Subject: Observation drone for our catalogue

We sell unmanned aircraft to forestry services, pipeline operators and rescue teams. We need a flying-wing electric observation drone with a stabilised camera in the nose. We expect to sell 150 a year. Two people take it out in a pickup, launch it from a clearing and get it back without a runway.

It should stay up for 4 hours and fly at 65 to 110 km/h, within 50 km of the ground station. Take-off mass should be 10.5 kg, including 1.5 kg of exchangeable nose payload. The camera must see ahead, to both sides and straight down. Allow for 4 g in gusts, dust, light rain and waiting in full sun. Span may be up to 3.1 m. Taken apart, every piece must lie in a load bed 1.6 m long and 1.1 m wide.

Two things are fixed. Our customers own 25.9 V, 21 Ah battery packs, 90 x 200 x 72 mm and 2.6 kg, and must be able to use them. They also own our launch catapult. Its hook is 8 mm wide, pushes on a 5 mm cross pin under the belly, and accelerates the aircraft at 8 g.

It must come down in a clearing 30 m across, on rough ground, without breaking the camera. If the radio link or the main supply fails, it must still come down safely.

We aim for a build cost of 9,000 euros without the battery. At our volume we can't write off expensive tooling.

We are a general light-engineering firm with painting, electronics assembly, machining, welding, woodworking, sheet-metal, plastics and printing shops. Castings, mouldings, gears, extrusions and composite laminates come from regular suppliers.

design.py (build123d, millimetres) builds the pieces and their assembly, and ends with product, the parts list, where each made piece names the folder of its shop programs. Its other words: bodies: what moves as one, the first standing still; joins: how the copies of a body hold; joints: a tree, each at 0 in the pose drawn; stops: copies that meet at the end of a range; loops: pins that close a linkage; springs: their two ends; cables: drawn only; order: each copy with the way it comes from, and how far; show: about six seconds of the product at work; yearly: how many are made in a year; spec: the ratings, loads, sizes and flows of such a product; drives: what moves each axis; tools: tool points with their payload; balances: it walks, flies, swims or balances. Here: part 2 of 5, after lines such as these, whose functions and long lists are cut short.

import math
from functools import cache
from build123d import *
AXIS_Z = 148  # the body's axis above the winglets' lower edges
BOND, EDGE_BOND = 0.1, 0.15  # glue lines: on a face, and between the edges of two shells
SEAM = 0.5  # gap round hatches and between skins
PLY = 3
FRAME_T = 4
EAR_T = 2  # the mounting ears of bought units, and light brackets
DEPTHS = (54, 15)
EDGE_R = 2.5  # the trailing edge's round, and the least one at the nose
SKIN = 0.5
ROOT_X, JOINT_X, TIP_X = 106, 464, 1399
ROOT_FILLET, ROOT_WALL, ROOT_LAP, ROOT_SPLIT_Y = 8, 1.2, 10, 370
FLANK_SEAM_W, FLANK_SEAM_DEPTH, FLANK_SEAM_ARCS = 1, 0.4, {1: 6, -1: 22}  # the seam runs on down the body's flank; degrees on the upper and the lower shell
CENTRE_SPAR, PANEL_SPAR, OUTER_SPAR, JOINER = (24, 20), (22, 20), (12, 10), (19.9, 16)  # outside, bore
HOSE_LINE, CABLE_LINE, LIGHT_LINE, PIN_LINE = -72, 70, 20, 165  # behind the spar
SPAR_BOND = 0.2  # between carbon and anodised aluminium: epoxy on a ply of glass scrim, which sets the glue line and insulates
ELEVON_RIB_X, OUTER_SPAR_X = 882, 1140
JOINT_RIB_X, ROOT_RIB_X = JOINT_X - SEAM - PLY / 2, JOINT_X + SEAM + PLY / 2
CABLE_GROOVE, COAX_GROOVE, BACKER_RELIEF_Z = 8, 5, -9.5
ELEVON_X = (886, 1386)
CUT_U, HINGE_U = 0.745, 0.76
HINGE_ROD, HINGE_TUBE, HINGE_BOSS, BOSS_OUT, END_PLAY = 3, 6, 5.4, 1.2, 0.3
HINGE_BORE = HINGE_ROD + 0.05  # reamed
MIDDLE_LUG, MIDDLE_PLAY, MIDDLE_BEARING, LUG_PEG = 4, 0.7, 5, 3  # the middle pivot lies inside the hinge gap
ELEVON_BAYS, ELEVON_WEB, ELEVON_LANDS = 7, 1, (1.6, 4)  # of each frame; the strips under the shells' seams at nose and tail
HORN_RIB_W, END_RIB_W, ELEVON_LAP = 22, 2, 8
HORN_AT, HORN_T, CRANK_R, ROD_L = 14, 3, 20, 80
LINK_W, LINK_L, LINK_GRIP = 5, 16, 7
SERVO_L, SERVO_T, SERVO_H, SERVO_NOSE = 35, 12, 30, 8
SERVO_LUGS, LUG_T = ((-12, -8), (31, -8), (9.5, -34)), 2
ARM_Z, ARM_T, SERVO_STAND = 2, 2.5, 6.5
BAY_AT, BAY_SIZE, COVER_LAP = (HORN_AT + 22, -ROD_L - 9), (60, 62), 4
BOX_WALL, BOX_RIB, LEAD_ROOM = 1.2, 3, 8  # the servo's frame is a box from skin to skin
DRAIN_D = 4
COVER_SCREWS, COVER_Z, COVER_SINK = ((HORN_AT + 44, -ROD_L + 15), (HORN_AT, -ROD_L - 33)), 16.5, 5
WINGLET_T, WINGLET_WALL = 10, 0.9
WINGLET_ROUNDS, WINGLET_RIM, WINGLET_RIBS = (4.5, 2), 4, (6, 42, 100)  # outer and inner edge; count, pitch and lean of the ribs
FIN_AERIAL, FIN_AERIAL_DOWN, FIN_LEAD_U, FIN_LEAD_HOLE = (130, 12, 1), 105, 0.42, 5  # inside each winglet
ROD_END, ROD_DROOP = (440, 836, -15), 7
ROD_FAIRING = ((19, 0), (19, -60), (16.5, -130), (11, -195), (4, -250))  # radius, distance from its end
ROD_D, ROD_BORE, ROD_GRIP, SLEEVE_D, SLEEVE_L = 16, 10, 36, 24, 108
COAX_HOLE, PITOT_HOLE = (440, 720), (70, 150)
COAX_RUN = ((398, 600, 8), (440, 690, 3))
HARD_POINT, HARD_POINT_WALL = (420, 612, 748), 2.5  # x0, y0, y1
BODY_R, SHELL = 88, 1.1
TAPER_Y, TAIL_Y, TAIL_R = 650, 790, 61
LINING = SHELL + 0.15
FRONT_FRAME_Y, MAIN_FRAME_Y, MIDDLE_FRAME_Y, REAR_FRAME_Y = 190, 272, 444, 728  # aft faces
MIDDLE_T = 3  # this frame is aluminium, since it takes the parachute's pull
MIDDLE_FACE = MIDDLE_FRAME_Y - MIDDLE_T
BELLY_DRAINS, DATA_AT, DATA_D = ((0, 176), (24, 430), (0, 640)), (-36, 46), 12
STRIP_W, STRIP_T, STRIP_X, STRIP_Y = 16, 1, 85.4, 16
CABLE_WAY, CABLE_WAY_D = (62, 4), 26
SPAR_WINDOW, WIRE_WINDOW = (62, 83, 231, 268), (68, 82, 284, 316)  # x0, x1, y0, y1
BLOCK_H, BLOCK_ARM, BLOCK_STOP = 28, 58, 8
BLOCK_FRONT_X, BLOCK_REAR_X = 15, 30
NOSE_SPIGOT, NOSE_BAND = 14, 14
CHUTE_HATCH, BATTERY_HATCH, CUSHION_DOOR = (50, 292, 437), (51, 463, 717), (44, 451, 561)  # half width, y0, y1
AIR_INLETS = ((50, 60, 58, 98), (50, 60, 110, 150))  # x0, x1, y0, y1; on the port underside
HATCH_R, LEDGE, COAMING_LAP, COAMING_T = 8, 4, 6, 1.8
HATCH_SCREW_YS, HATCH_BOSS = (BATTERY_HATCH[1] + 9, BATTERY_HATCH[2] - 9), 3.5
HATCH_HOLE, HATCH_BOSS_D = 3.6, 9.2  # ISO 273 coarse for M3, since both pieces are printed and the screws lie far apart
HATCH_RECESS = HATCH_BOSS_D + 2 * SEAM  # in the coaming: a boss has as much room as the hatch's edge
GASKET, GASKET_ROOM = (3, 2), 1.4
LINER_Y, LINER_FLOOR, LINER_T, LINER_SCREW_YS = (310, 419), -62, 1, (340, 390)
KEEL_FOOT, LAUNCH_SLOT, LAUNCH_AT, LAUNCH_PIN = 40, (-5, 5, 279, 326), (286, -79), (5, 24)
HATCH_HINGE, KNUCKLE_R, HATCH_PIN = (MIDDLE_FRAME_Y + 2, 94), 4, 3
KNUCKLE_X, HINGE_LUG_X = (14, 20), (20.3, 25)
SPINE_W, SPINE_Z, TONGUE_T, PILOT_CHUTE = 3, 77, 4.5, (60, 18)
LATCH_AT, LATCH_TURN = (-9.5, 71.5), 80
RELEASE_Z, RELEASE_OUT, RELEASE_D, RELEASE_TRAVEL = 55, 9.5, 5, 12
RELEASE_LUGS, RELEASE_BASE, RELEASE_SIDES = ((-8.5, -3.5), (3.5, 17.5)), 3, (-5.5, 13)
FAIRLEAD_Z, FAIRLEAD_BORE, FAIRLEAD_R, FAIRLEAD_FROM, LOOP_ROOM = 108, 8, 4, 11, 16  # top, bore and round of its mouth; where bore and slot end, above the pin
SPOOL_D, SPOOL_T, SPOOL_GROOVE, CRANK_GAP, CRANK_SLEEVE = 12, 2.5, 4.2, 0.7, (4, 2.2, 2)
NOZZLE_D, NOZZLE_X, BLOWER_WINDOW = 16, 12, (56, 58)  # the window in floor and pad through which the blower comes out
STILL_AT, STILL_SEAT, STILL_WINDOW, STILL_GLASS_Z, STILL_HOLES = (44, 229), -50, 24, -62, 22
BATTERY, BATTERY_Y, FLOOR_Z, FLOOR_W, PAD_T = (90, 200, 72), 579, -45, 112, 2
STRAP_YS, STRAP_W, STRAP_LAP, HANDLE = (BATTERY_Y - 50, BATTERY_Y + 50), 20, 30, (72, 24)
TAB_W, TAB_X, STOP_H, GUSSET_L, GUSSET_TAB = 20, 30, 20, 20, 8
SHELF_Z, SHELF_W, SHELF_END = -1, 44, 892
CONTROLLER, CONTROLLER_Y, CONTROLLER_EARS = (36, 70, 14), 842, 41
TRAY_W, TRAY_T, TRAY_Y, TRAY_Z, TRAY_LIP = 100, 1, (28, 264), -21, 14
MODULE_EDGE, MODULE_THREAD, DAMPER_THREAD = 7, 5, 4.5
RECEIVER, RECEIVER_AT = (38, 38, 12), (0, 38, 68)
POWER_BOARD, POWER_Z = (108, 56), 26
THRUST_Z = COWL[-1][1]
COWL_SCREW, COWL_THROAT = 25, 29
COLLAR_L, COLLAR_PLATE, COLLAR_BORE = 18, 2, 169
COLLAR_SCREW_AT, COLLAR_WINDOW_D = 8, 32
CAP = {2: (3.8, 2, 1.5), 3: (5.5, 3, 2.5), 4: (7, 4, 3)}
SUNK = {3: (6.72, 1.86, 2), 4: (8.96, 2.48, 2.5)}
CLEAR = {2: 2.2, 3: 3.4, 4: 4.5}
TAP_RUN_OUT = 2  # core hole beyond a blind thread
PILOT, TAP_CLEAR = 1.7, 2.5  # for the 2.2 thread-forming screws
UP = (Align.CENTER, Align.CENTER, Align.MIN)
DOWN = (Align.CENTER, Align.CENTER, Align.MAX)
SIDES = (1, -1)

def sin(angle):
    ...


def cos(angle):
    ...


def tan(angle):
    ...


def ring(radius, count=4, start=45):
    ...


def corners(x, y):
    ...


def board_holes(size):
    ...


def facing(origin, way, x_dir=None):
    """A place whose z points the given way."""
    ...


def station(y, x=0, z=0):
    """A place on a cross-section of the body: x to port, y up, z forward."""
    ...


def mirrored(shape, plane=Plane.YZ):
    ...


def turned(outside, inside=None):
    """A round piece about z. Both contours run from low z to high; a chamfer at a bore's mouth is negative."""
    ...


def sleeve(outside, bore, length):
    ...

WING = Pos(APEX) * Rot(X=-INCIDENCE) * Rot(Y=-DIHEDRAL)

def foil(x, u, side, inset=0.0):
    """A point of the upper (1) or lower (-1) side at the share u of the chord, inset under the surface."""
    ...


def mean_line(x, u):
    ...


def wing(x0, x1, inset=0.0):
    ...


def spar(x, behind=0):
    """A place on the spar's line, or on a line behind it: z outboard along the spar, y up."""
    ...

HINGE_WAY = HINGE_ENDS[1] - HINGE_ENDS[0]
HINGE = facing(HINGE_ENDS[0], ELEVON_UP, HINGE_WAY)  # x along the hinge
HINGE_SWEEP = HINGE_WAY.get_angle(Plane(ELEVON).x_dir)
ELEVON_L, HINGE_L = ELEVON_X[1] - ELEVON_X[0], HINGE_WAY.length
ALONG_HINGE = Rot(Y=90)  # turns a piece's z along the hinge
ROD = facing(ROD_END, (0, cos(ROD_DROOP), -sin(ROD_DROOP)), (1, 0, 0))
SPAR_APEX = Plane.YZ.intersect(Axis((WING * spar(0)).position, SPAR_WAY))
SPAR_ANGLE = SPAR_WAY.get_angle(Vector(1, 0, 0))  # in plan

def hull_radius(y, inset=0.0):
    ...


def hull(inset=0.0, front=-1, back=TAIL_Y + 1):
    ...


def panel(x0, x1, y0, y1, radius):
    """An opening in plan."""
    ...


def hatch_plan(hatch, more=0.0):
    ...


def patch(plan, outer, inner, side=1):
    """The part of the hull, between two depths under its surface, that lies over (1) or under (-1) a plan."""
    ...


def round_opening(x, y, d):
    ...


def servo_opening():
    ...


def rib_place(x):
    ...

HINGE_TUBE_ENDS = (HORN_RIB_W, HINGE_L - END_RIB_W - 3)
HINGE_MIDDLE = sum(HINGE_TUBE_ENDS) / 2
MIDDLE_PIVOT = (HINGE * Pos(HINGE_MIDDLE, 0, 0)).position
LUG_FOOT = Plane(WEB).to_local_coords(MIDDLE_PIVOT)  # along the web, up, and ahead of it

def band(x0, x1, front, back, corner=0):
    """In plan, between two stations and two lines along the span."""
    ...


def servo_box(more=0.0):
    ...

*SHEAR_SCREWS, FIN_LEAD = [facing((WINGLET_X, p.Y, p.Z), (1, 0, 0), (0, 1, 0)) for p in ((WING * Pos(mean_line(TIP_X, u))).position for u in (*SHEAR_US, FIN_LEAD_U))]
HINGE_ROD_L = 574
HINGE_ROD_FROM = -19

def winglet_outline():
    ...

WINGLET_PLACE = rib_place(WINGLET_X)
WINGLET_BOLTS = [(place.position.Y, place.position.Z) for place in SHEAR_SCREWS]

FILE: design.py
@cache
def make_port_winglet():
    """Open toward the wing, so that the powder brushes out; a bonded panel closes it."""
    count, pitch, lean = WINGLET_RIBS
    with BuildPart() as fin:
        extrude(winglet_outline(), amount=WINGLET_T, dir=(0, 0, 1))
        fillet(fin.edges().group_by(Axis.Z)[-1], WINGLET_ROUNDS[0])
        fillet(fin.edges().group_by(Axis.Z)[0], WINGLET_ROUNDS[1])
        with BuildSketch():
            add(winglet_outline())
            offset(amount=-WINGLET_RIM)
            with Locations(*WINGLET_BOLTS):
                Circle(8, mode=Mode.SUBTRACT)
            with Locations(*[(WINGLET_BOLTS[0][0] + pitch * k, WINGLET_BOLTS[0][1]) for k in range(count)]):
                Rectangle(4 * AXIS_Z, WINGLET_WALL, rotation=lean, mode=Mode.SUBTRACT)  # ribs
        extrude(amount=WINGLET_T - WINGLET_WALL, mode=Mode.SUBTRACT)
        with BuildSketch():
            add(winglet_outline())
            offset(amount=-WINGLET_ROUNDS[1] - BOND)
        extrude(amount=SKIN + BOND, mode=Mode.SUBTRACT)
        with Locations(*[(y, z, WINGLET_T) for y, z in WINGLET_BOLTS]):
            CounterSinkHole(CLEAR[3] / 2, SUNK[3][0] / 2, counter_sink_angle=90)
    return fin.part


def make_starboard_winglet():
    return mirrored(make_port_winglet())


def make_winglet_panel():
    with BuildPart() as sheet:  # its seam is filled and painted over
        with BuildSketch():
            add(winglet_outline())
            offset(amount=-WINGLET_ROUNDS[1] - BOND - EDGE_BOND)
            with Locations(*WINGLET_BOLTS):
                Circle(CLEAR[3] / 2, mode=Mode.SUBTRACT)
            with Locations((FIN_LEAD.position.Y, FIN_LEAD.position.Z)):
                Circle(FIN_LEAD_HOLE / 2 + 1, mode=Mode.SUBTRACT)
        extrude(amount=SKIN / 2, both=True)
    return sheet.part


FIN_AERIAL_AT = (WINGLET_PLACE * Pos(WINGLET_BOLTS[0][0] + 1.5 * WINGLET_RIBS[1], WINGLET_BOLTS[0][1], WINGLET_T - WINGLET_WALL - BOND - FIN_AERIAL[2] / 2)
                 * Rot(Z=WINGLET_RIBS[2]) * Pos(-FIN_AERIAL_DOWN, 0, 0))  # half way between two ribs


def make_winglet_aerial():
    """It stands upright, and so covers the horizon ahead and astern, where the rods' aerials are blind."""
    with BuildPart() as aerial:
        with BuildSketch():
            RectangleRounded(*FIN_AERIAL[:2], 2)
        extrude(amount=FIN_AERIAL[2] / 2, both=True)
    return aerial.part


def spindle(rows):
    with BuildPart() as body:
        with BuildSketch(Plane.XZ):
            with BuildLine():
                Spline(*rows)
                Polyline(rows[-1], (0, rows[-1][1]), (0, rows[0][1]), rows[0])
            make_face()
        revolve(axis=Axis.Z)
    return body.part


@cache
def make_port_rod_fairing():
    """Clasps the trailing edge, and is open toward the lower skin for the aerial's cable."""
    with BuildPart() as fairing:
        add(spindle(ROD_FAIRING))
        fillet(fairing.edges().filter_by(GeomType.CIRCLE).sort_by(Axis.Z)[-1], 5)
        add(spindle([(16.5, -ROD_GRIP - 4), (16.5, -70), (14, -130), (9, -185)]), mode=Mode.SUBTRACT)
        CounterSinkHole(ROD_D / 2 + BOND, ROD_D / 2 + 1, ROD_GRIP, 90)
        Hole(ROD_BORE / 2, ROD_GRIP + 10)
        add(ROD.inverse() * WING * wing(ROD_END[0] - 40, ROD_END[0] + 40, -2 * BOND), mode=Mode.SUBTRACT)
        with Locations((0, -12, -100)):
            Box(40, 10, 40, align=(Align.CENTER, Align.MAX, Align.MAX), mode=Mode.SUBTRACT)  # a blunt end on the upper skin
    return fairing.part


def make_starboard_rod_fairing():
    return mirrored(make_port_rod_fairing())


@cache
def make_port_hard_point():
    """Joins both skins to the joint rib where the rod's fairing is bonded on."""
    (x0, y0, y1), x1, wall = HARD_POINT, JOINT_RIB_X - PLY / 2 - BOND, HARD_POINT_WALL
    start, end = (Vector(point) for point in COAX_RUN)
    with BuildPart() as frame:
        extrude(panel(x0, x1, y0, y1, 3), amount=DEPTHS[0], both=True)
        for front, back in ((y0 + wall, (y0 + y1 - wall) / 2), ((y0 + y1 + wall) / 2, y1 - 4 * wall)):
            extrude(panel(x0 + wall, x1 - wall, front, back, 3), amount=DEPTHS[0], both=True, mode=Mode.SUBTRACT)
        add(wing(ROOT_X, JOINT_X, SKIN + BOND), mode=Mode.INTERSECT)
        with Locations(facing(start, end - start)):
            Cylinder(3, (end - start).length, align=UP, mode=Mode.SUBTRACT)  # guides the aerial's cable
    return frame.part


def make_starboard_hard_point():
    return mirrored(make_port_hard_point())


ROD_TUBE_L = ROD_GRIP + SLEEVE_L - 6


def make_rod():
    return sleeve(ROD_D, ROD_BORE, ROD_TUBE_L)


def make_rod_sleeve():
    with BuildPart() as grip:
        Cylinder(SLEEVE_D / 2, SLEEVE_L, align=UP)
        fillet(grip.edges().sort_by(Axis.Z)[-1], 5)
        Cylinder(ROD_D / 2 - 0.2, ROD_TUBE_L - ROD_GRIP, align=UP, mode=Mode.SUBTRACT)  # stretched over the rod
    return grip.part


def make_aerial():
    return turned([(5, 0), (5, 10), (ROD_BORE - 2 * BOND, 10), (ROD_BORE - 2 * BOND, ROD_TUBE_L - 4, 1)])


# ---------------------------------------------------------------- elevons

def elevon_section(x, inset):
    """A round nose about the hinge and flat sides to the round trailing edge."""
    at = ELEVON_X[0] + x
    nose, tail = (foil(at, HINGE_U, 1) - foil(at, HINGE_U, -1)).length / 2 - 0.2 - inset, EDGE_R - inset
    axis = Vector(x, x * tan(HINGE_SWEEP), 0)
    end = axis + Vector(0, mean_line(at, 1).Y - mean_line(at, HINGE_U).Y, 0)
    lean = (nose - tail) / (end - axis).length
    up, down, aft = Vector(0, lean, math.sqrt(1 - lean**2)), Vector(0, lean, -math.sqrt(1 - lean**2)), Vector(0, 1, 0)
    return Wire([Edge.make_three_point_arc(axis + down * nose, axis - aft * nose, axis + up * nose), Edge.make_line(axis + up * nose, end + up * tail),
                 Edge.make_three_point_arc(end + up * tail, end + aft * tail, end + down * tail), Edge.make_line(end + down * tail, axis + down * nose)])


def elevon(x0, x1, inset=0.0):
    return Solid.make_loft([elevon_section(x, inset) for x in (x0, x1)], ruled=True)


ELEVON_SHELL_X = (HORN_RIB_W + 2 * BOND, ELEVON_L - END_RIB_W - 2 * BOND)
ON_HINGE = Rot(Z=HINGE_SWEEP)  # from the elevon's frame to the hinge's
MIDDLE_GAP = MIDDLE_LUG / 2 + MIDDLE_PLAY
HINGE_TUBE_L = HINGE_MIDDLE - MIDDLE_GAP - MIDDLE_BEARING - HINGE_TUBE_ENDS[0] - 2 * BOND


def lug_slot():
    with BuildSketch() as plan:
        with Locations(ON_HINGE * Pos(HINGE_MIDDLE, -4)):
            RectangleRounded(2 * MIDDLE_GAP, 17, 1.6)
    return plan.sketch


@cache
def make_elevon_shell_a():
    """The port elevon's upper shell, and the starboard one's lower."""
    with BuildPart() as shell:
        add(elevon(*ELEVON_SHELL_X))
        add(elevon(0, ELEVON_L, SKIN), mode=Mode.SUBTRACT)
        split(bisect_by=Plane.XY.offset(EDGE_BOND / 2))
        extrude(lug_slot(), amount=DEPTHS[1], mode=Mode.SUBTRACT)
    return shell.part


def make_elevon_shell_b():
    return mirrored(make_elevon_shell_a(), Plane.XY)


@cache
def make_port_horn_rib():
    with BuildPart() as end:
        add(elevon(0, HORN_RIB_W))
        add(elevon(HORN_RIB_W - 1, HORN_RIB_W + ELEVON_LAP, SKIN + BOND))
        with BuildPart(mode=Mode.SUBTRACT):
            add(elevon(1.5, HORN_RIB_W + ELEVON_LAP + 1, SKIN + 1.1))
            split(bisect_by=Plane(ON_HINGE * facing((0, 18, 0), (0, 1, 0))))
        with BuildSketch(Plane(ON_HINGE * rib_place(HORN_AT - HORN_T))):
            Polygon((2.5, 4), (18, 4), (3.2, CRANK_R + 1.5), (-3.5, CRANK_R), align=None)
            with Locations((0, CRANK_R)):
                Circle(3.6)
                Circle(CLEAR[2] / 2, mode=Mode.SUBTRACT)
        extrude(amount=HORN_T)
        with Locations(ON_HINGE * ALONG_HINGE):
            with Locations((0, 0, -BOSS_OUT)):
                Cylinder(HINGE_BOSS / 2, 4, align=UP)
            Cylinder(HINGE_BORE / 2, 80, mode=Mode.SUBTRACT)
            with Locations((0, 0, HINGE_TUBE_ENDS[0])):
                Cylinder(HINGE_TUBE / 2 + BOND, 20, align=UP, mode=Mode.SUBTRACT)
    return end.part


def make_starboard_horn_rib():
    return mirrored(make_port_horn_rib())


def make_elevon_end_rib():
    with BuildPart() as end:
        add(elevon(ELEVON_L - END_RIB_W, ELEVON_L))
        add(elevon(ELEVON_L - END_RIB_W - ELEVON_LAP, ELEVON_L - 1, SKIN + BOND))
        with Locations(ON_HINGE * ALONG_HINGE):
            with Locations((0, 0, HINGE_L + BOSS_OUT)):
                Cylinder(HINGE_BOSS / 2, 4, align=DOWN)
                Cylinder(HINGE_BORE / 2, 40, mode=Mode.SUBTRACT)
            with Locations((0, 0, HINGE_TUBE_ENDS[1])):
                Cylinder(HINGE_TUBE / 2 + BOND, 20, align=DOWN, mode=Mode.SUBTRACT)
    return end.part


def middle_bearing(way):
    """The face beside the middle lug, inboard (-1) or outboard (1) of it; z points at the lug."""
    return ON_HINGE * facing((HINGE_MIDDLE + way * MIDDLE_GAP, 0, 0), (-way, 0, 0))


def elevon_frame(way, end):
    """Ribs on a hinge tube, joined by the strips on which the shells' seams are bonded."""
    x0, x1 = sorted((HINGE_MIDDLE * cos(HINGE_SWEEP) + way * 8, end))
    edge = lambda x: elevon_section(x, SKIN + BOND).bounding_box()
    nose, tail = (lambda x: edge(x).min.Y + ELEVON_LANDS[0]), (lambda x: edge(x).max.Y - ELEVON_LANDS[1])
    pitch = (x1 - x0 - ELEVON_WEB) / ELEVON_BAYS
    with BuildPart() as frame:
        add(elevon(x0, x1, SKIN + BOND))
        for k in range(ELEVON_BAYS):
            extrude(band(x0 + k * pitch + ELEVON_WEB, x0 + (k + 1) * pitch, nose, tail), amount=DEPTHS[1], both=True, mode=Mode.SUBTRACT)
        with Locations(middle_bearing(way)):
            Cylinder(HINGE_TUBE / 2 + 1.3, MIDDLE_BEARING + ELEVON_LAP, align=DOWN)
            Hole(HINGE_BORE / 2, MIDDLE_BEARING)
            with Locations((0, 0, -MIDDLE_BEARING)):
                Cylinder(HINGE_TUBE / 2 + BOND, HINGE_L, align=DOWN, mode=Mode.SUBTRACT)
    return frame.part


def make_inner_elevon_frame():
    return elevon_frame(-1, HORN_RIB_W + ELEVON_LAP + BOND)


def make_outer_elevon_frame():
    return elevon_frame(1, ELEVON_L - END_RIB_W - ELEVON_LAP - BOND)


def make_hinge_tube():
    return sleeve(HINGE_TUBE, HINGE_TUBE - 2, HINGE_TUBE_L)


LUG = facing(MIDDLE_PIVOT, HINGE_WAY, HINGE_WAY.cross(Vector(0, 0, 1)))  # z along the hinge, x toward the rear web


def make_hinge_lug():
    """The elevon's middle pivot; it is pegged and bonded to the rear web."""
    reach = -LUG_FOOT.Z - PLY / 2 - EDGE_BOND
    with BuildPart() as lug:
        with BuildSketch():
            Circle(3.2)
            Rectangle(reach, 6.4, align=(Align.MIN, Align.CENTER))
        extrude(amount=MIDDLE_LUG / 2, both=True)
        with Locations(Pos(reach, 0, 0) * ALONG_HINGE):
            Box(20, 9, 2, align=DOWN)
            Cylinder(LUG_PEG / 2, PLY, align=UP)
        Hole(HINGE_BORE / 2)
    return lug.part


def make_hinge_rod():
    return turned([(HINGE_ROD, 0, 0.5), (HINGE_ROD, HINGE_ROD_L, 0.5)])


def make_hinge_block():
    """Bonded to the inboard face of the elevon rib; its nose reaches through the rib."""
    face = ELEVON_RIB_X - PLY / 2 - ELEVON_X[0] - 2 * BOND
    with BuildPart() as block:
        with Locations(ON_HINGE * ALONG_HINGE * Pos(0, 0, HINGE_ROD_FROM - 2)):
            Cylinder(4.5, 22, align=UP)
        with BuildSketch(Plane.YZ.offset(face)):
            with Locations((face * tan(HINGE_SWEEP), 0)):
                RectangleRounded(28, 11, 3)
        extrude(amount=-2)
        split(bisect_by=Plane.YZ.offset(face), keep=Keep.BOTTOM)
        with Locations(ON_HINGE * ALONG_HINGE * Pos(0, 0, -BOSS_OUT - END_PLAY)):
            Cylinder(HINGE_BOSS / 2, 10, align=DOWN)
            Hole(HINGE_BORE / 2, -HINGE_ROD_FROM - BOSS_OUT - END_PLAY)
    return block.part


# The servo lies flat, with its shaft parallel to the hinge and its arm upright.
SERVO = facing((HORN_AT + LINK_W + ARM_Z + ARM_T, -ROD_L, 0), (-1, 0, 0), (0, -1, 0))
SERVO_ARM = SERVO * Rot(Z=90)
SERVO_SCREWS = [Pos(x, LUG_T / 2, z) * Rot(X=-90) for x, z in SERVO_LUGS]
LINK_ENDS = [facing((HORN_AT + LINK_W / 2, y, CRANK_R), (1, 0, 0), (0, way, 0)) for y, way in ((-ROD_L, 1), (0, -1))]
BAY_X = (ELEVON_X[0], ELEVON_X[0] + 140)


def servo_shell():
    """Fills its window in the core. Its upper flange is bonded under the skin round the opening."""
    with BuildPart() as shell:
        extrude(servo_box(), amount=DEPTHS[0], both=True)
        with BuildPart(mode=Mode.SUBTRACT):
            extrude(servo_box(-BOX_WALL), amount=DEPTHS[0], both=True)
            add(wing(*BAY_X, SKIN + BOND + BOX_WALL), mode=Mode.INTERSECT)
        extrude(servo_opening(), amount=DEPTHS[0], mode=Mode.SUBTRACT)
        with Locations(spar(ELEVON_RIB_X + 45, CABLE_LINE)):
            Cylinder(CABLE_GROOVE / 2, 12, mode=Mode.SUBTRACT)  # for the servo's lead
    return shell.part


@cache
def make_port_servo_frame():
    """A box that is bonded to both skins and, all round, to the core; a rib ties each of the servo's bosses to its wall."""
    lugs = [(SERVO * place).position for place in SERVO_SCREWS]
    with BuildPart() as frame:
        add(HINGE.inverse() * servo_shell())
        with Locations((lugs[0].X, BAY_AT[1], -SERVO_T / 2 - SEAM)):
            Box(2 * BOX_RIB, 2 * BAY_SIZE[1], DEPTHS[1], align=DOWN)  # a keel under the servo
        with Locations(*[Pos(p.X, p.Y, -LUG_T / 2) * Rot(Z=turn) for p, turn in zip(lugs, (90, -90, 0))]):
            Box(BAY_SIZE[0], BOX_RIB, DEPTHS[1], align=(Align.MIN, Align.CENTER, Align.MAX))
            Cylinder(3.4, DEPTHS[1], align=DOWN)
            Hole(PILOT / 2, 6.5)
        with Locations(*[(x, y, COVER_Z - COVER_SINK - EAR_T) for x, y in COVER_SCREWS]):
            Cylinder(3.2, 2 * DEPTHS[1], align=DOWN)
            Hole(PILOT / 2, 7)
        with Locations((BAY_AT[0] + DRAIN_D, BAY_AT[1], -SERVO_T / 2)):
            Cylinder(DRAIN_D + 1, DEPTHS[1], align=DOWN, mode=Mode.SUBTRACT)
        add(HINGE.inverse() * extrude(servo_box(), amount=DEPTHS[0], both=True, mode=Mode.PRIVATE), mode=Mode.INTERSECT)
        add(HINGE.inverse() * wing(*BAY_X, SKIN + BOND), mode=Mode.INTERSECT)
    return frame.part


def make_starboard_servo_frame():
    return mirrored(make_port_servo_frame())


def hood(inset):
    """The blister over the servo's arm; it is open aft, where the pushrod leaves."""
    crown, radius, foot, back = 27.5, 55, 6, BAY_AT[1] + BAY_SIZE[1] / 2 + COVER_LAP + inset
    with BuildPart() as blister:
        with BuildSketch(Plane(rib_place(HORN_AT + LINK_W - 0.5))):
            with BuildLine():
                front = CenterArc((4 - ROD_L, crown - radius), radius - inset, 90, 45)
                Polyline(front @ 0, (back, crown - inset), (back, foot), ((front @ 1).X, foot), front @ 1)
            make_face()
        extrude(amount=8.5 - inset, both=True)
    return blister.part


@cache
def make_port_servo_cover():
    with BuildPart() as cover:
        with BuildSketch():
            with Locations(BAY_AT):
                RectangleRounded(BAY_SIZE[0] + 2 * COVER_LAP, BAY_SIZE[1] + 2 * COVER_LAP, 2 * COVER_LAP)
        extrude(amount=2 * DEPTHS[1])
        add(HINGE.inverse() * wing(*BAY_X, -1.1), mode=Mode.INTERSECT)
        add(hood(0))
        add(hood(1.1), mode=Mode.SUBTRACT)
        add(HINGE.inverse() * wing(BAY_X[0] - 1, BAY_X[1] + 1, -BOND), mode=Mode.SUBTRACT)
        with Locations(*[(x, y, COVER_Z) for x, y in COVER_SCREWS]):
            Cylinder(3.2, COVER_SINK + EAR_T, align=DOWN)
            CounterBoreHole(TAP_CLEAR / 2, 2.3, COVER_SINK)
    return cover.part


def make_starboard_servo_cover():
    return mirrored(make_port_servo_cover())


def make_servo_case():
    with BuildPart() as case:
        with Locations((SERVO_L / 2 - SERVO_NOSE, 0, 0)):
            Box(SERVO_L, SERVO_T, SERVO_H, align=DOWN)
        fillet(case.edges().filter_by(Axis.Z), 1.5)
        with BuildSketch(Plane.XZ):
            with Locations(*SERVO_LUGS):
                RectangleRounded(9, 9, 3)
                Circle(TAP_CLEAR / 2, mode=Mode.SUBTRACT)
        extrude(amount=LUG_T / 2, both=True)
        Hole(2.55, 2)
    return case.part


def make_servo_output():
    with BuildPart() as output:
        with Locations((0, 0, -2)):
            Cylinder(2.5, 3, align=UP)  # spline of 25 teeth
        with Locations((0, 0, SEAM)):
            Cylinder(4.5, ARM_Z + ARM_T - SEAM, align=UP)
        with BuildSketch(Plane.XY.offset(ARM_Z)):
            Polygon((0, -4), (CRANK_R, -3), (CRANK_R, 3), (0, 4), align=None)
            with Locations((CRANK_R, 0)):
                Circle(3)
                Circle(1, mode=Mode.SUBTRACT)
        extrude(amount=ARM_T)
    return output.part


def make_link_eye():
    with BuildPart() as eye:
        Cylinder(3.6, LINK_W - 2.1)
        with Locations(Pos(3, 0, 0) * ALONG_HINGE):
            Cylinder(2, LINK_L - 3, align=UP)
            with Locations((0, 0, LINK_L - 3)):
                Hole(1, LINK_GRIP + 2)
        Hole(2.05)
    return eye.part


def make_link_ball():
    half = LINK_W / 2
    return turned([(5, -half), (5, 1 - half), (4, 1 - half), (4, half - 1), (5, half - 1), (5, half)], [(2.1, -half), (2.1, half)])


PUSHROD_L = ROD_L - 2 * (LINK_L - LINK_GRIP)


def make_pushrod():
    return turned([(2, -PUSHROD_L, 0.24), (2, 0)])


# ---------------------------------------------------------------- body shells and frames

UPPER_OPENINGS = {"pitot hose hole": round_opening(*PITOT_HOLE, 10), "parachute hatch": hatch_plan(CHUTE_HATCH), "battery hatch": hatch_plan(BATTERY_HATCH),
                  "fairlead notch": panel(-13, 13, CHUTE_HATCH[2] - 12, MIDDLE_FACE + SEAM, 4.5),
                  **{f"{hand} {what} window": panel(*sorted((side * x0, side * x1)), y0, y1, 5) for what, (x0, x1, y0, y1) in (("spar", SPAR_WINDOW), ("wire", WIRE_WINDOW)) for side, hand in ((1, "port"), (-1, "starboard"))}}
STILL_SCREWS = [(STILL_AT[0], STILL_AT[1] + side * STILL_HOLES) for side in SIDES]
LOWER_OPENINGS = {"camera window": round_opening(*STILL_AT, STILL_WINDOW), "cushion door": hatch_plan(CUSHION_DOOR), "launch slot": panel(*LAUNCH_SLOT, 4.5),
                  **{f"camera screw hole {k + 1}": round_opening(*at, 10) for k, at in enumerate(STILL_SCREWS)}, **{f"air inlet {k + 1}": panel(*inlet, 4.5) for k, inlet in enumerate(AIR_INLETS)},
                  **{f"drain {k + 1}": round_opening(*at, DRAIN_D) for k, at in enumerate(BELLY_DRAINS)}}
FLANK_SEAM_R = BODY_R - FLANK_SEAM_DEPTH + FLANK_SEAM_W / 2  # of the round groove's middle


def body_shell(side, openings):
    with BuildPart() as shell:
        add(hull(0, 2 * BOND, TAIL_Y - 2 * BOND))
        add(hull(SHELL), mode=Mode.SUBTRACT)
        split(bisect_by=Plane.XY.offset(side * EDGE_BOND / 2), keep=Keep.TOP if side > 0 else Keep.BOTTOM)
        for opening in openings.values():
            extrude(opening, amount=BODY_R + 1, both=True, mode=Mode.SUBTRACT)
        for flank in SIDES:
            with BuildSketch():
                with Locations((flank * FLANK_SEAM_R, ROOT_SPLIT_Y)):
                    Circle(FLANK_SEAM_W / 2)
            revolve(axis=Axis((0, 0, 0), (0, -flank * side, 0)), revolution_arc=FLANK_SEAM_ARCS[side], mode=Mode.SUBTRACT)
    return shell.part


def make_upper_shell():
    return body_shell(1, UPPER_OPENINGS)


def make_lower_shell():
    return body_shell(-1, LOWER_OPENINGS)


def make_seam_strip():
    with BuildPart() as strip:
        with BuildSketch():
            RectangleRounded(TAPER_Y - STRIP_Y, STRIP_W, 2, align=(Align.MIN, Align.CENTER))
        extrude(amount=STRIP_T)
    return strip.part


def frame_blank(y):
    """A frame's disc, with notches for the seam strips and a cable way on each side."""
    with BuildSketch() as disc:
        Circle(round(hull_radius(y, LINING), 2))
        if y < TAPER_Y:
            with Locations(*[(side * (STRIP_X + 5 - BOND), 0) for side in SIDES]):
                Rectangle(10, STRIP_W + 1, mode=Mode.SUBTRACT)
            with Locations(*[(side * CABLE_WAY[0], CABLE_WAY[1]) for side in SIDES]):
                Circle(CABLE_WAY_D / 2, mode=Mode.SUBTRACT)
    return disc.sketch


RAIL_X, RAIL_H = (TRAY_W / 2 - 3, TRAY_W / 2 + 3), 7
TRAY_MID = TRAY_Z - TRAY_T / 2


def make_front_frame():
    with BuildPart() as frame:
        with BuildSketch():
            add(frame_blank(FRONT_FRAME_Y))
            with Locations((0, -3)):
                RectangleRounded(2 * RAIL_X[0] - 6, 48, 5, mode=Mode.SUBTRACT)
            with Locations((0, TRAY_MID)):
                Rectangle(2 * (RAIL_X[1] + BOND), RAIL_H + 2 * BOND, mode=Mode.SUBTRACT)
            with Locations((0, -55)):
                SlotOverall(96, 32, mode=Mode.SUBTRACT)
            with Locations((46, 46), (-46, 46)):
                Circle(13, mode=Mode.SUBTRACT)
            with Locations(*[(side * BLOCK_FRONT_X, SPAR_APEX.Z) for side in SIDES]):
                Circle(CLEAR[4] / 2, mode=Mode.SUBTRACT)
        extrude(amount=FRAME_T)
    return frame.part


MOUNT_PEG, PEG_FLOAT = 4.4, 0.6
LATCH_SERVO = Pos(LATCH_AT[0], MAIN_FRAME_Y + SERVO_STAND, LATCH_AT[1])


def peg_holes(servo):
    """The peg beside the servo's shaft locates the mount. The far one stands in a slot, which takes up the print's scatter."""
    near, far = [(servo.position.X + x, servo.position.Z + z) for x, z in SERVO_LUGS[:2]]
    with BuildSketch() as holes:
        with Locations(near):
            Circle((MOUNT_PEG + BOND) / 2)
        with Locations(far):
            SlotCenterToCenter(PEG_FLOAT, MOUNT_PEG + BOND)
    return holes.sketch


def make_main_frame():
    with BuildPart() as frame:
        with BuildSketch():
            add(frame_blank(MAIN_FRAME_Y))
            with Locations((0, -28)):
                RectangleRounded(76, 80, 20, mode=Mode.SUBTRACT)
            add(peg_holes(LATCH_SERVO), mode=Mode.SUBTRACT)
            with Locations(*[(side * BLOCK_REAR_X, SPAR_APEX.Z) for side in SIDES]):
                Circle(CLEAR[4] / 2, mode=Mode.SUBTRACT)
        extrude(amount=FRAME_T)
    return frame.part


SPOOL_X = RELEASE_LUGS[1][1]  # the locked pin's inner collar lies against the guide
CRANK_X = SPOOL_X + SPOOL_T + SPOOL_GROOVE / 2
RELEASE_SCREW_XS = (RELEASE_LUGS[0][0] - 6, SPOOL_X + 2 * SPOOL_T + SPOOL_GROOVE + RELEASE_TRAVEL + CAP[4][0] / 2)  # the second one's head stops the pin
RELEASE_SWING = math.degrees(math.asin(RELEASE_TRAVEL / 2 / CRANK_R))
RELEASE_SERVO = Pos(CRANK_X + RELEASE_TRAVEL / 2, MIDDLE_FRAME_Y + SERVO_STAND, RELEASE_Z - SPOOL_D / 2 - CRANK_GAP - ARM_Z - ARM_T)
RELEASE_ARM = RELEASE_SERVO * Rot(Z=-90 - RELEASE_SWING)

FLOOR_TABS = [(side * TAB_X, FLOOR_Z - PLY / 2) for side in SIDES]


def make_middle_frame():
    with BuildPart() as frame:
        with BuildSketch():
            add(frame_blank(MIDDLE_FRAME_Y))
            with Locations((RELEASE_SERVO.position.X - 1, RELEASE_Z - SPOOL_D / 2)):
                RectangleRounded(18, 9, 2, mode=Mode.SUBTRACT)  # the crank swings through here
            add(peg_holes(RELEASE_SERVO), mode=Mode.SUBTRACT)
            for places, d in (([(x, RELEASE_Z) for x in RELEASE_SCREW_XS], CLEAR[4]), ([DATA_AT], DATA_D + 2 * BOND), ([(side * 62, -30) for side in SIDES], 24)):
                with Locations(*places):
                    Circle(d / 2, mode=Mode.SUBTRACT)
            for at, size in (((0, -17), (86, 42)), ((-18, 21), (52, 20)), ((0, -66), (60, 18))):
                with Locations(at):
                    SlotOverall(*size, mode=Mode.SUBTRACT)
            with Locations(*FLOOR_TABS):
                Rectangle(TAB_W + 2 * BOND, PLY + 2 * BOND, mode=Mode.SUBTRACT)
        extrude(amount=MIDDLE_T)
    return frame.part


def make_data_socket():
    """The still camera's pictures are read out here, from the battery hatch."""
    with BuildPart() as socket:
        add(turned([(DATA_D, -10, 0.5), (DATA_D, 0), (DATA_D + 4, 0), (DATA_D + 4, 1.5, 0.4)]))
        with BuildSketch(Plane.XY.offset(1.5)):
            SlotOverall(8.34, 2.56)  # USB Type-C receptacle
        extrude(amount=-6.2, mode=Mode.SUBTRACT)
    return socket.part


POWER_HOLES = [(x, POWER_Z + z) for x, z in board_holes(POWER_BOARD)]
REAR_WAY = (55, -19)


def make_rear_frame():
    with BuildPart() as frame:
        with BuildSketch():
            add(frame_blank(REAR_FRAME_Y))
            with Locations(*POWER_HOLES):
                Circle(CLEAR[3] / 2, mode=Mode.SUBTRACT)
            with Locations(*[(side * REAR_WAY[0], REAR_WAY[1]) for side in SIDES]):
                SlotOverall(26, 18, rotation=90, mode=Mode.SUBTRACT)
            with Locations((0, -24), (0, 28)):
                SlotOverall(60, 24, mode=Mode.SUBTRACT)
            with Locations(*FLOOR_TABS, (0, SHELF_Z - PLY / 2)):
                Rectangle(TAB_W + 2 * BOND, PLY + 2 * BOND, mode=Mode.SUBTRACT)
        extrude(amount=FRAME_T)
    return frame.part


def spar_block_outline():
    """In plan about the point where the two spars meet."""
    way, aft, half = Vector(cos(SPAR_ANGLE), sin(SPAR_ANGLE)), Vector(-sin(SPAR_ANGLE), cos(SPAR_ANGLE)), BLOCK_H / 2
    front, back = FRONT_FRAME_Y - SPAR_APEX.Y, MAIN_FRAME_Y - FRAME_T - SPAR_APEX.Y
    edge = lambda x, side: (x, x * tan(SPAR_ANGLE) + side * half / cos(SPAR_ANGLE))
    ends = [way * BLOCK_ARM + aft * half * side for side in (-1, 1)]
    port = [(BLOCK_FRONT_X + 6, front), edge(BLOCK_FRONT_X + 6, -1), *((p.X, p.Y) for p in ends), edge(BLOCK_REAR_X + 5, 1), (BLOCK_REAR_X + 5, back), (BLOCK_REAR_X - 5, back), edge(BLOCK_REAR_X - 5, 1)]
    with BuildSketch() as outline:
        Polygon(*port, edge(0, 1), *[(-x, y) for x, y in port[::-1]], align=None)
        hollow = [Vector(side * x, y) for x, y in (port[1], port[4], port[7], edge(0, 1)) for side in SIDES]
        fillet([v for v in outline.vertices() if any((Vector(v) - p).length < 0.01 for p in hollow)], 5.5)
    return outline.sketch


BLOCK_BORES = [facing((side * BLOCK_ARM * cos(SPAR_ANGLE), BLOCK_ARM * sin(SPAR_ANGLE), 0), (side * cos(SPAR_ANGLE), sin(SPAR_ANGLE), 0)) for side in SIDES]
BLOCK_TAPS = [facing((side * x, y - SPAR_APEX.Y, 0), (0, way, 0)) for x, y, way in ((BLOCK_FRONT_X, FRONT_FRAME_Y, -1), (BLOCK_REAR_X, MAIN_FRAME_Y - FRAME_T, 1)) for side in SIDES]
BLOCK_BORE, BLOCK_TAP_DEPTH = CENTRE_SPAR[0] + 2 * SPAR_BOND, 10


def tapped(d, depth):
    """The room of a blind tapped hole at the current places: the thread, and the core hole beyond it."""
    core = {3: 2.5, 4: 3.3}[d]
    return turned([(0.02, -depth - TAP_RUN_OUT - 0.3 * core), (core, -depth - TAP_RUN_OUT), (core, -depth), (d, -depth), (d, 0)])


def make_spar_block():
    with BuildPart() as block:
        extrude(spar_block_outline(), amount=BLOCK_H / 2, both=True)
        with Locations(*BLOCK_BORES):
            CounterSinkHole(BLOCK_BORE / 2, BLOCK_BORE / 2 + 0.5, BLOCK_ARM - BLOCK_STOP, 90)
        with Locations(*BLOCK_TAPS):
            add(tapped(4, BLOCK_TAP_DEPTH), mode=Mode.SUBTRACT)
    return block.part


NOSE_R = COLLAR_BORE / 2 - 0.2
COLLAR_SCREWS = [facing((x, y, COLLAR_SCREW_AT), (x, y, 0)) for x, y in ring(BODY_R - 0.2)]
NOSE_INSERTS = [place * Pos(0, 0, NOSE_R - BODY_R) for place in COLLAR_SCREWS]
RECEIVER_SCREWS = [(RECEIVER_AT[0] + side * (RECEIVER[0] / 2 - MODULE_EDGE), RECEIVER_AT[1]) for side in SIDES]


def make_nose_ring():
    band = 2 * (BODY_R - LINING)
    with BuildPart() as nose:
        add(turned([(band, -NOSE_BAND, 0.5), (band, 0), (2 * NOSE_R, 0), (2 * NOSE_R, NOSE_SPIGOT, 1)], [(band - 4, -NOSE_BAND), (band - 4, -3), (152, -3), (152, -1), (2 * NOSE_R - 5, -1), (2 * NOSE_R - 5, NOSE_SPIGOT)]))
        with Locations(*NOSE_INSERTS):
            with Locations((0, 0, -0.5)):
                Cylinder(5.5, 7.5, align=DOWN)
            Cylinder(2.5, 18, mode=Mode.SUBTRACT)
        with Locations((0, -NOSE_R, COLLAR_SCREW_AT - 2)):
            Box(3.2, 10, NOSE_SPIGOT, align=UP, mode=Mode.SUBTRACT)  # for the collar's key
        with Locations((0, RECEIVER_AT[2] - EAR_T / 2, -1)):
            Box(RECEIVER[0], EAR_T, RECEIVER_AT[1] + RECEIVER[1] / 2, align=DOWN)  # shelf of the satellite receiver
            with Locations((0, 6, 0)):
                Box(RECEIVER[0], 12, 2, align=DOWN)
            with Locations((0, 5, 0)):
                Box(2, 10, NOSE_BAND, align=DOWN)
        with Locations(*[facing((x, RECEIVER_AT[2], -y), (0, 1, 0)) for x, y in RECEIVER_SCREWS]):
            Hole(CLEAR[3] / 2, 3)
    return nose.part


TAIL_SCREWS = corners(COWL_SCREW, COWL_SCREW)
TAIL_FACE = station(TAIL_Y, 0, THRUST_Z)


def make_tail_frame():
    with BuildPart() as frame:
        add(hull(LINING, -1, TAIL_Y))
        add(hull(LINING + 1.6, -2, TAIL_Y - 2.5), mode=Mode.SUBTRACT)
        split(bisect_by=Plane(TAIL_FACE).offset(12), keep=Keep.BOTTOM)
        with Locations(TAIL_FACE):
            Cylinder(COWL_THROAT + 1.8, 2, align=DOWN)
            with Locations(*TAIL_SCREWS):
                Cylinder(4.2, 8, align=UP)
                Cylinder(2, 20, mode=Mode.SUBTRACT)
            Cylinder(COWL_THROAT, 20, mode=Mode.SUBTRACT)
        with Locations((0, TAIL_Y - 4, SHELF_Z - PLY - BOND)):
            Box(2 * COWL_THROAT, 8, 4, align=DOWN)  # carries the controller's shelf
    return frame.part


# ---------------------------------------------------------------- battery bay

FLOOR_Y = (MIDDLE_FRAME_Y, REAR_FRAME_Y - FRAME_T)
STOP_YS = (BATTERY_Y - BATTERY[1] / 2 - SEAM, BATTERY_Y + BATTERY[1] / 2 + SEAM + PLY)  # aft faces
GUSSET_YS = ((STOP_YS[0] - PLY - BOND, -1), (STOP_YS[1] + BOND, 1))  # the upright edge, and the way that the toe points
STRAP_X = BATTERY[0] / 2 + 0.5


def make_battery_floor():
    with BuildPart() as floor:
        with BuildSketch():
            with Locations((0, sum(FLOOR_Y) / 2)):
                RectangleRounded(FLOOR_W, FLOOR_Y[1] - FLOOR_Y[0], 3)
                with Locations((TAB_X, 0), (-TAB_X, 0)):
                    Rectangle(TAB_W, FLOOR_Y[1] - FLOOR_Y[0] + 2 * FRAME_T)
            with Locations(*[(side * STRAP_X, y) for side in SIDES for y in STRAP_YS]):
                SlotOverall(STRAP_W + 5, 4, rotation=90, mode=Mode.SUBTRACT)
            with Locations(*[(0, y - PLY / 2) for y in STOP_YS]):
                Rectangle(TAB_W + 2 * BOND, PLY + 2 * BOND, mode=Mode.SUBTRACT)
            with Locations(*[(0, y + way * GUSSET_L / 2) for y, way in GUSSET_YS]):
                Rectangle(PLY + 2 * BOND, GUSSET_TAB + 2 * BOND, mode=Mode.SUBTRACT)
            with Locations((0, BATTERY_Y)):
                with GridLocations(1, 128, 1, 2):
                    SlotOverall(60, 28, mode=Mode.SUBTRACT)
                RectangleRounded(*BLOWER_WINDOW, 4, mode=Mode.SUBTRACT)
        extrude(amount=PLY)
    return floor.part


def make_battery_stop():
    with BuildPart() as stop:
        with BuildSketch():
            Trapezoid(70, STOP_H, 70, align=(Align.CENTER, Align.MIN))
            Rectangle(TAB_W, PLY, align=(Align.CENTER, Align.MAX))
        extrude(amount=PLY)
    return stop.part


def make_battery_gusset():
    with BuildPart() as gusset:
        with BuildSketch():
            Polygon((0, 0), (GUSSET_L, 0), (GUSSET_L, 3), (3, STOP_H), (0, STOP_H), align=None)
            with Locations((GUSSET_L / 2, 0)):
                Rectangle(GUSSET_TAB, PLY, align=(Align.CENTER, Align.MAX))
        extrude(amount=PLY / 2, both=True)
    return gusset.part


def make_battery_pad():
    with BuildPart() as pad:
        with BuildSketch():
            RectangleRounded(BATTERY[0] - 6, BATTERY[1] - 6, 6)
            RectangleRounded(*BLOWER_WINDOW, 4, mode=Mode.SUBTRACT)
        extrude(amount=PAD_T)
    return pad.part


def make_battery():
    with BuildPart() as pack:
        Box(*BATTERY, align=UP)
        fillet(pack.edges(), 3)
        with BuildSketch(Plane.YZ):  # the webbing loop by which it is lifted
            with Locations((0, BATTERY[2] - 1)):
                Ellipse(HANDLE[0] / 2, HANDLE[1])
                Ellipse(HANDLE[0] / 2 - 2, HANDLE[1] - 2, mode=Mode.SUBTRACT)
        extrude(amount=STRAP_W / 2, both=True)
    return pack.part


STRAP_H = BATTERY[2] + PAD_T + PLY


def webbing(width, height):
    """A U of webbing round a width, open toward +y."""
    with BuildPart() as strap:
        with BuildSketch():
            RectangleRounded(width + 2, 2 * height + 2, 2)
            RectangleRounded(width, 2 * height, 1, mode=Mode.SUBTRACT)
        extrude(amount=STRAP_W / 2, both=True)
        split(bisect_by=Plane.XZ)
    return strap.part


def make_strap():
    """Threaded through the floor before that is bonded in; its ends stand up beside the pack."""
    return webbing(BATTERY[0], STRAP_H)


def make_strap_closure():
    return webbing(BATTERY[0] + 2, STRAP_LAP)


CONTROLLER_SCREWS = [(0, CONTROLLER_Y + side * CONTROLLER_EARS) for side in SIDES]


def make_controller_shelf():
    with BuildPart() as shelf:
        with BuildSketch():
            with Locations((0, REAR_FRAME_Y)):
                RectangleRounded(SHELF_W, SHELF_END - REAR_FRAME_Y, 3, align=(Align.CENTER, Align.MIN))
                Rectangle(TAB_W, FRAME_T, align=(Align.CENTER, Align.MAX))
            with Locations(*CONTROLLER_SCREWS):
                Circle(CLEAR[3] / 2, mode=Mode.SUBTRACT)
            with Locations((0, CONTROLLER_Y)):
                SlotOverall(50, 20, rotation=90, mode=Mode.SUBTRACT)
        extrude(amount=PLY)
    return shelf.part


def coaming(hatch, ends, side=1, front=0, thickness=COAMING_T):
    """A rim bonded under the edge of an opening, on whose ledge the hatch lies."""
    half, y0, y1 = hatch
    with BuildPart() as rim:
        add(patch(panel(-half - COAMING_LAP, half + COAMING_LAP, *ends, HATCH_R), LINING, LINING + thickness, side))
        extrude(panel(LEDGE - half, half - LEDGE, y0 + LEDGE + front, y1 - LEDGE - front, 3), amount=BODY_R, both=True, mode=Mode.SUBTRACT)
    return rim.part


def gasket_plan(more=0.0):
    with BuildSketch() as plan:
        add(hatch_plan(BATTERY_HATCH, more - SEAM - 2 * BOND))
        add(hatch_plan(BATTERY_HATCH, -more - SEAM - 2 * BOND - GASKET[0]), mode=Mode.SUBTRACT)
    return plan.sketch


def make_hatch_gasket():
    return patch(gasket_plan(), SHELL + GASKET_ROOM - GASKET[1], SHELL + GASKET_ROOM)  # drawn free; the hatch squeezes it by 30%


def hatch_top(y):
    return round(hull_radius(y + 4) - 0.2, 1)


def make_battery_coaming():
    """Its front lap butts on the middle frame, and spreads the parachute's pull astern into the shell."""
    with BuildPart() as rim:
        add(coaming(BATTERY_HATCH, (MIDDLE_FRAME_Y + BOND, BATTERY_HATCH[2] + COAMING_LAP), front=10, thickness=GASKET_ROOM + 1))
        add(patch(gasket_plan(SEAM), 0, SHELL + GASKET_ROOM), mode=Mode.SUBTRACT)
        with Locations(*[(0, y, hatch_top(y) - HATCH_BOSS) for y in HATCH_SCREW_YS]):
            Cylinder(HATCH_RECESS / 2, 10, align=UP, mode=Mode.SUBTRACT)
            Cylinder(4.4, 6, align=DOWN)
        with BuildPart():
            with Locations(*[(0, y, hatch_top(y) - 5) for y in HATCH_SCREW_YS]):
                Box(16, 9, 8, align=UP)
                with Locations((0, 0, 1.5)):
                    Cylinder(HATCH_RECESS / 2, 10, align=UP, mode=Mode.SUBTRACT)
            add(hull(LINING + 0.5), mode=Mode.INTERSECT)
        with Locations(*[(0, y, hatch_top(y)) for y in HATCH_SCREW_YS]):
            Hole(2, 12)
    return rim.part


def hatch_ribs(hatch, ys):
    with BuildSketch() as ribs:
        with Locations(*[(0, y) for y in ys]):
            Rectangle(2 * (hatch[0] - LEDGE) - 6, 1.2)
    return patch(ribs.sketch, 0.5, SHELL + 3)


def make_battery_hatch():
    with BuildPart() as hatch:
        add(patch(hatch_plan(BATTERY_HATCH, -SEAM), 0, SHELL))
        add(hatch_ribs(BATTERY_HATCH, (515, 565, 615, 665)))
        with Locations(*[(0, y, hatch_top(y)) for y in HATCH_SCREW_YS]):
            Cylinder(HATCH_BOSS_D / 2, HATCH_BOSS, align=DOWN)
            CounterSinkHole(HATCH_HOLE / 2, SUNK[3][0] / 2, counter_sink_angle=90)
    return hatch.part


# ---------------------------------------------------------------- parachute

LINER_W = 2 * (CHUTE_HATCH[0] - LEDGE - SEAM - LINER_T)  # inside
LINER_FOOT = LINER_FLOOR - HATCH_BOSS
TONGUE_Z = LATCH_AT[1] + ARM_Z - 0.2  # under the latch arm
SPRING_WIRE, SPRING_R, SPRING_COILS, SPRING_LEG, SPRING_DROOP = 1, 3.5, 22, 13, 20  # 78 N mm and 890 MPa shut, 15 N mm open
SPRING_PITCH, SPRING_TURNS = SPRING_WIRE + 0.1, SPRING_COILS + SPRING_DROOP / 180
SPRING_L = SPRING_TURNS * SPRING_PITCH + 2 * SPRING_WIRE
HATCH_AXIS = Pos(0, *HATCH_HINGE)
FAIRLEAD_HALF, RELEASE_TOP = -RELEASE_LUGS[0][0], RELEASE_OUT + 9


def spring_leg(way, along, x=0, above=0):
    """A place on the spring's rear (1) or front (-1) leg."""
    return HATCH_AXIS * Rot(X=-way * SPRING_DROOP) * Pos(x, way * along, SPRING_R + above)


def make_keel():
    """Carries the parachute's liner, and the pin that the catapult's hook pushes on; the hook leaves by the ramp behind it."""
    y0, y1, (_, half, front, back) = MAIN_FRAME_Y + BOND, MIDDLE_FACE - BOND, LAUNCH_SLOT
    roof = LAUNCH_AT[1] + 5
    with BuildPart() as keel:
        with Locations((0, y0, LINER_FLOOR - LINER_T - 2 * BOND)):
            Box(2, y1 - y0, BODY_R, align=(Align.CENTER, Align.MIN, Align.MAX))
        with BuildSketch(Plane.YZ):
            Polygon((y0, -BODY_R), (back + 10, -BODY_R), (LAUNCH_AT[0] + 11, roof + 2.5), (y0, roof + 2.5), align=None)
        extrude(amount=LAUNCH_PIN[1] / 2, both=True)
        with Locations(*[(0, y, LINER_FOOT) for y in LINER_SCREW_YS]):
            Cylinder(5.5, 5, align=UP, mode=Mode.SUBTRACT)
            Cylinder(4.5, BODY_R, align=DOWN)
            Hole(2, 7)
        add(hull(LINING + 0.5), mode=Mode.INTERSECT)
        add(patch(panel(-KEEL_FOOT / 2, KEEL_FOOT / 2, y0, y1, 3), LINING, LINING + 1.2, -1))
        with BuildSketch(Plane.YZ):
            Polygon((front, -BODY_R), (back, -BODY_R), (LAUNCH_AT[0] + 10, roof), (front, roof), align=None)
        extrude(amount=half, both=True, mode=Mode.SUBTRACT)
        with Locations(Pos(0, *LAUNCH_AT) * ALONG_HINGE):
            Cylinder((LAUNCH_PIN[0] + BOND) / 2, LAUNCH_PIN[1], mode=Mode.SUBTRACT)
    return keel.part


def make_parachute_coaming():
    with BuildPart() as rim:
        add(coaming(CHUTE_HATCH, (CHUTE_HATCH[1] - COAMING_LAP, MIDDLE_FACE - BOND)))
        with Locations((LATCH_AT[0] + 2, CHUTE_HATCH[1] + LEDGE, BODY_R)):
            Box(18, 2 * LEDGE, 20, mode=Mode.SUBTRACT)  # lets the tongue pass
        with Locations((0, MIDDLE_FACE, BODY_R)):
            Box(2 * (FAIRLEAD_HALF + SEAM), 2 * RELEASE_TOP, 20, mode=Mode.SUBTRACT)  # and the fairlead
    return rim.part


def liner_tub(more):
    with BuildPart() as tub:
        with BuildSketch(Plane.XY.offset(LINER_FLOOR - more)):
            add(panel(-LINER_W / 2 - more, LINER_W / 2 + more, LINER_Y[0] - more, LINER_Y[1] + more, 8 + more))
        extrude(amount=2 * BODY_R)
        fillet(tub.edges().group_by(Axis.Z)[0], 6 + more)
    return tub.part


def make_parachute_liner():
    """Lifts out through the hatch, and so opens the way to the latch, the release and the still camera."""
    with BuildPart() as liner:
        add(liner_tub(LINER_T))
        add(hull(LINING + SEAM), mode=Mode.INTERSECT)
        add(liner_tub(0), mode=Mode.SUBTRACT)
        with Locations((0, sum(LINER_Y) / 2, BODY_R - 16)):
            Box(LINER_W - 2, LINER_Y[1] - LINER_Y[0] + 4, 20, align=UP, mode=Mode.SUBTRACT)  # end walls stop short of the hatch's ribs
        with Locations(*[(0, y, LINER_FLOOR) for y in LINER_SCREW_YS]):
            Cylinder(5, HATCH_BOSS, align=DOWN)
            CounterSinkHole(CLEAR[3] / 2, SUNK[3][0] / 2, HATCH_BOSS, 90)
    return liner.part


PACK_TOP = SPINE_Z - PILOT_CHUTE[1]


def make_parachute():
    with BuildPart() as pack:
        Box(LINER_W - 1, LINER_Y[1] - LINER_Y[0] - 1, PACK_TOP - LINER_FLOOR, align=UP)
        fillet(pack.edges(), 14)
    return pack.part


def make_pilot_chute():
    with BuildPart() as chute:  # packed, with its spring pressed flat
        Cylinder(PILOT_CHUTE[0] / 2, PILOT_CHUTE[1], align=UP)
        fillet(chute.edges().filter_by(GeomType.CIRCLE), 3)
    return chute.part


SPINE_X = sum(KNUCKLE_X) / 2


def make_parachute_hatch():
    """The pilot chute throws it open as it jumps out, and the hinge's spring lays it flat on the back, under the riser's way."""
    front, deck = CHUTE_HATCH[1] + 2, BODY_R - 3 - HATCH_HINGE[1]
    bar, heel = front + 9, CHUTE_HATCH[2] - SEAM - 1 - HATCH_HINGE[0]
    with BuildPart() as hatch:
        add(patch(hatch_plan(CHUTE_HATCH, -SEAM), 0, SHELL))
        add(hatch_ribs(CHUTE_HATCH, (330, 370, 405)))
        with BuildPart():  # two spines from the hinge's arms to the tongue's bar take the pilot chute's push
            with Locations(*[(side * SPINE_X, bar, SPINE_Z) for side in SIDES]):
                Box(SPINE_W, CHUTE_HATCH[2] - 2 * LEDGE - bar, BODY_R, align=(Align.CENTER, Align.MIN, Align.MIN))
            with Locations((0, bar, SPINE_Z)):
                Box(2 * SPINE_X, TONGUE_T, BODY_R, align=(Align.CENTER, Align.MIN, Align.MIN))
            add(hull(SHELL / 2), mode=Mode.INTERSECT)
        with BuildSketch(Plane.YZ.offset(LATCH_AT[0] - 4)):  # the tongue
            Polygon((front, TONGUE_Z - 1), (front + 3, TONGUE_Z - TONGUE_T), (bar + TONGUE_T, TONGUE_Z - TONGUE_T), (bar + TONGUE_T, SPINE_Z), (bar, SPINE_Z), (bar, TONGUE_Z), (front, TONGUE_Z), align=None)
        extrude(amount=12)
        with Locations(Pos(LATCH_AT[0] + 1, bar, TONGUE_Z) * Rot(Y=17)):
            Box(9, 10, 3, align=(Align.MIN, Align.MAX, Align.MIN), mode=Mode.SUBTRACT)  # the latch arm rides up this ramp and draws the hatch down by 2
        for x in (KNUCKLE_X[0], -KNUCKLE_X[1]):
            with BuildSketch(Plane.YZ.offset(x)):
                with Locations(HATCH_HINGE):
                    Polygon((0, KNUCKLE_R), (-13, KNUCKLE_R - 1), (-32, deck), (heel, deck), (heel, -KNUCKLE_R), (0, -KNUCKLE_R), align=None)
                    Circle(KNUCKLE_R)
                    Circle(HATCH_PIN / 2 + 0.15, mode=Mode.SUBTRACT)
            extrude(amount=KNUCKLE_X[1] - KNUCKLE_X[0])
        add(hull(SHELL, CHUTE_HATCH[2] - 2 * LEDGE, CHUTE_HATCH[2]), mode=Mode.SUBTRACT)
        extrude(panel(-FAIRLEAD_HALF - 1, FAIRLEAD_HALF + 1, MIDDLE_FACE - RELEASE_TOP - 4.5, MIDDLE_FACE, 2), amount=FAIRLEAD_Z, mode=Mode.SUBTRACT)  # for the fairlead and the stowed riser
        with Locations(spring_leg(-1, SPRING_LEG - 2, KNUCKLE_X[0] - 1.5, SPRING_WIRE / 2)):
            Box(5, 3, 2.5, align=UP)  # the spring's leg lifts this bar
    return hatch.part


def make_hatch_bracket():
    with BuildPart() as bracket:
        with Locations(HATCH_AXIS * Pos(0, 5.8, -KNUCKLE_R - 0.6)):
            Box(2 * HINGE_LUG_X[1], 20, 6, align=DOWN)
        for side in SIDES:
            with BuildSketch(Plane.YZ.offset(side * HINGE_LUG_X[0])):
                with Locations(HATCH_HINGE):
                    Polygon((-KNUCKLE_R, 0), (-KNUCKLE_R, -6), (14, -6), (2.4, 3.2), align=None)
                    Circle(KNUCKLE_R)
            extrude(amount=side * (HINGE_LUG_X[1] - HINGE_LUG_X[0]))
        with Locations(spring_leg(1, SPRING_LEG - 2, SEAM - KNUCKLE_X[0], SPRING_WIRE / 2)):  # a hook holds the spring's other leg down
            Box(4, 3, 2.5, align=(Align.MIN, Align.CENTER, Align.MIN))
            with Locations((3, 0, 2.5)):
                Box(4, 3, 8, align=(Align.MIN, Align.CENTER, Align.MAX))
        with Locations(HATCH_AXIS * ALONG_HINGE):
            Cylinder(HATCH_PIN / 2 + BOND, 60, mode=Mode.SUBTRACT)
        add(hull(-1.5 * BOND), mode=Mode.SUBTRACT)
    return bracket.part


def make_hatch_spring():
    """Wound about z. Both legs leave the coil on top, so that shutting the hatch winds it tighter."""
    with BuildPart() as spring:
        coil = Pos(0, 0, SPRING_WIRE) * Rot(Z=90 - SPRING_DROOP) * Edge.make_helix(SPRING_PITCH, SPRING_TURNS * SPRING_PITCH, SPRING_R)
        with BuildSketch(Plane(coil @ 0, z_dir=coil % 0)):
            Circle(SPRING_WIRE / 2)
        sweep(path=coil, is_frenet=True)
        for end in spring.faces().filter_by(GeomType.PLANE):
            extrude(end, amount=SPRING_LEG)
    return spring.part


def make_servo_mount():
    """Pegged and bonded to a frame; the servo's lugs lie on its three bosses."""
    with BuildPart() as mount:
        with BuildSketch(Plane.XZ.offset(SERVO_STAND - BOND)):
            with Locations((SERVO_L / 2 - SERVO_NOSE, -SERVO_H / 2 - 3.5)):
                RectangleRounded(SERVO_L + 6, SERVO_H, 3)
            with Locations((SERVO_L / 2 - SERVO_NOSE, 0)):
                Rectangle(SERVO_L + 0.6, 2 * SERVO_H + 0.6, mode=Mode.SUBTRACT)
        extrude(amount=-2.5)
        with Locations(*[place * Pos(0, 0, -LUG_T) for place in SERVO_SCREWS]):
            Cylinder(3.4, SERVO_STAND - LUG_T / 2 - BOND, align=DOWN)
        with Locations(*[place * Pos(0, 0, -LUG_T) for place in SERVO_SCREWS[:2]]):
            Cylinder(MOUNT_PEG / 2, SERVO_STAND - LUG_T / 2 + MIDDLE_T, align=DOWN)
        with Locations(*[place * Pos(0, 0, -LUG_T) for place in SERVO_SCREWS]):
            Hole(PILOT / 2, SERVO_STAND)
    return mount.part


RELEASE_BLOCK = station(MIDDLE_FACE, 0, RELEASE_Z)
RELEASE_W = RELEASE_SIDES[1] - RELEASE_SIDES[0]
FAIRLEAD = facing((0, FAIRLEAD_Z - RELEASE_Z, RELEASE_OUT), (0, 1, 0))
RELEASE_ENDS = (RELEASE_SCREW_XS[0] - 5.5, RELEASE_SCREW_XS[1] + 5.5)
RELEASE_PIN = [(RELEASE_D, RELEASE_LUGS[0][0] + 1, 0.8), (RELEASE_D, SPOOL_X), (SPOOL_D, SPOOL_X), (SPOOL_D, SPOOL_X + SPOOL_T), (RELEASE_D, SPOOL_X + SPOOL_T),
               (RELEASE_D, SPOOL_X + SPOOL_T + SPOOL_GROOVE), (SPOOL_D, SPOOL_X + SPOOL_T + SPOOL_GROOVE), (SPOOL_D, SPOOL_X + 2 * SPOOL_T + SPOOL_GROOVE)]
RELEASE_BORE = RELEASE_D + 0.05


def release_block_outline():
    with BuildSketch() as outline:
        with Locations((sum(RELEASE_ENDS) / 2, sum(RELEASE_SIDES) / 2)):
            Rectangle(RELEASE_ENDS[1] - RELEASE_ENDS[0], RELEASE_W)
        Rectangle(2 * FAIRLEAD_HALF, FAIRLEAD.position.Y, align=(Align.CENTER, Align.MIN))
        fillet([v for v in outline.vertices() if abs(abs(v.X) - FAIRLEAD_HALF) < BOND and abs(v.Y - RELEASE_SIDES[1]) < BOND], 5.5)
    return outline.sketch
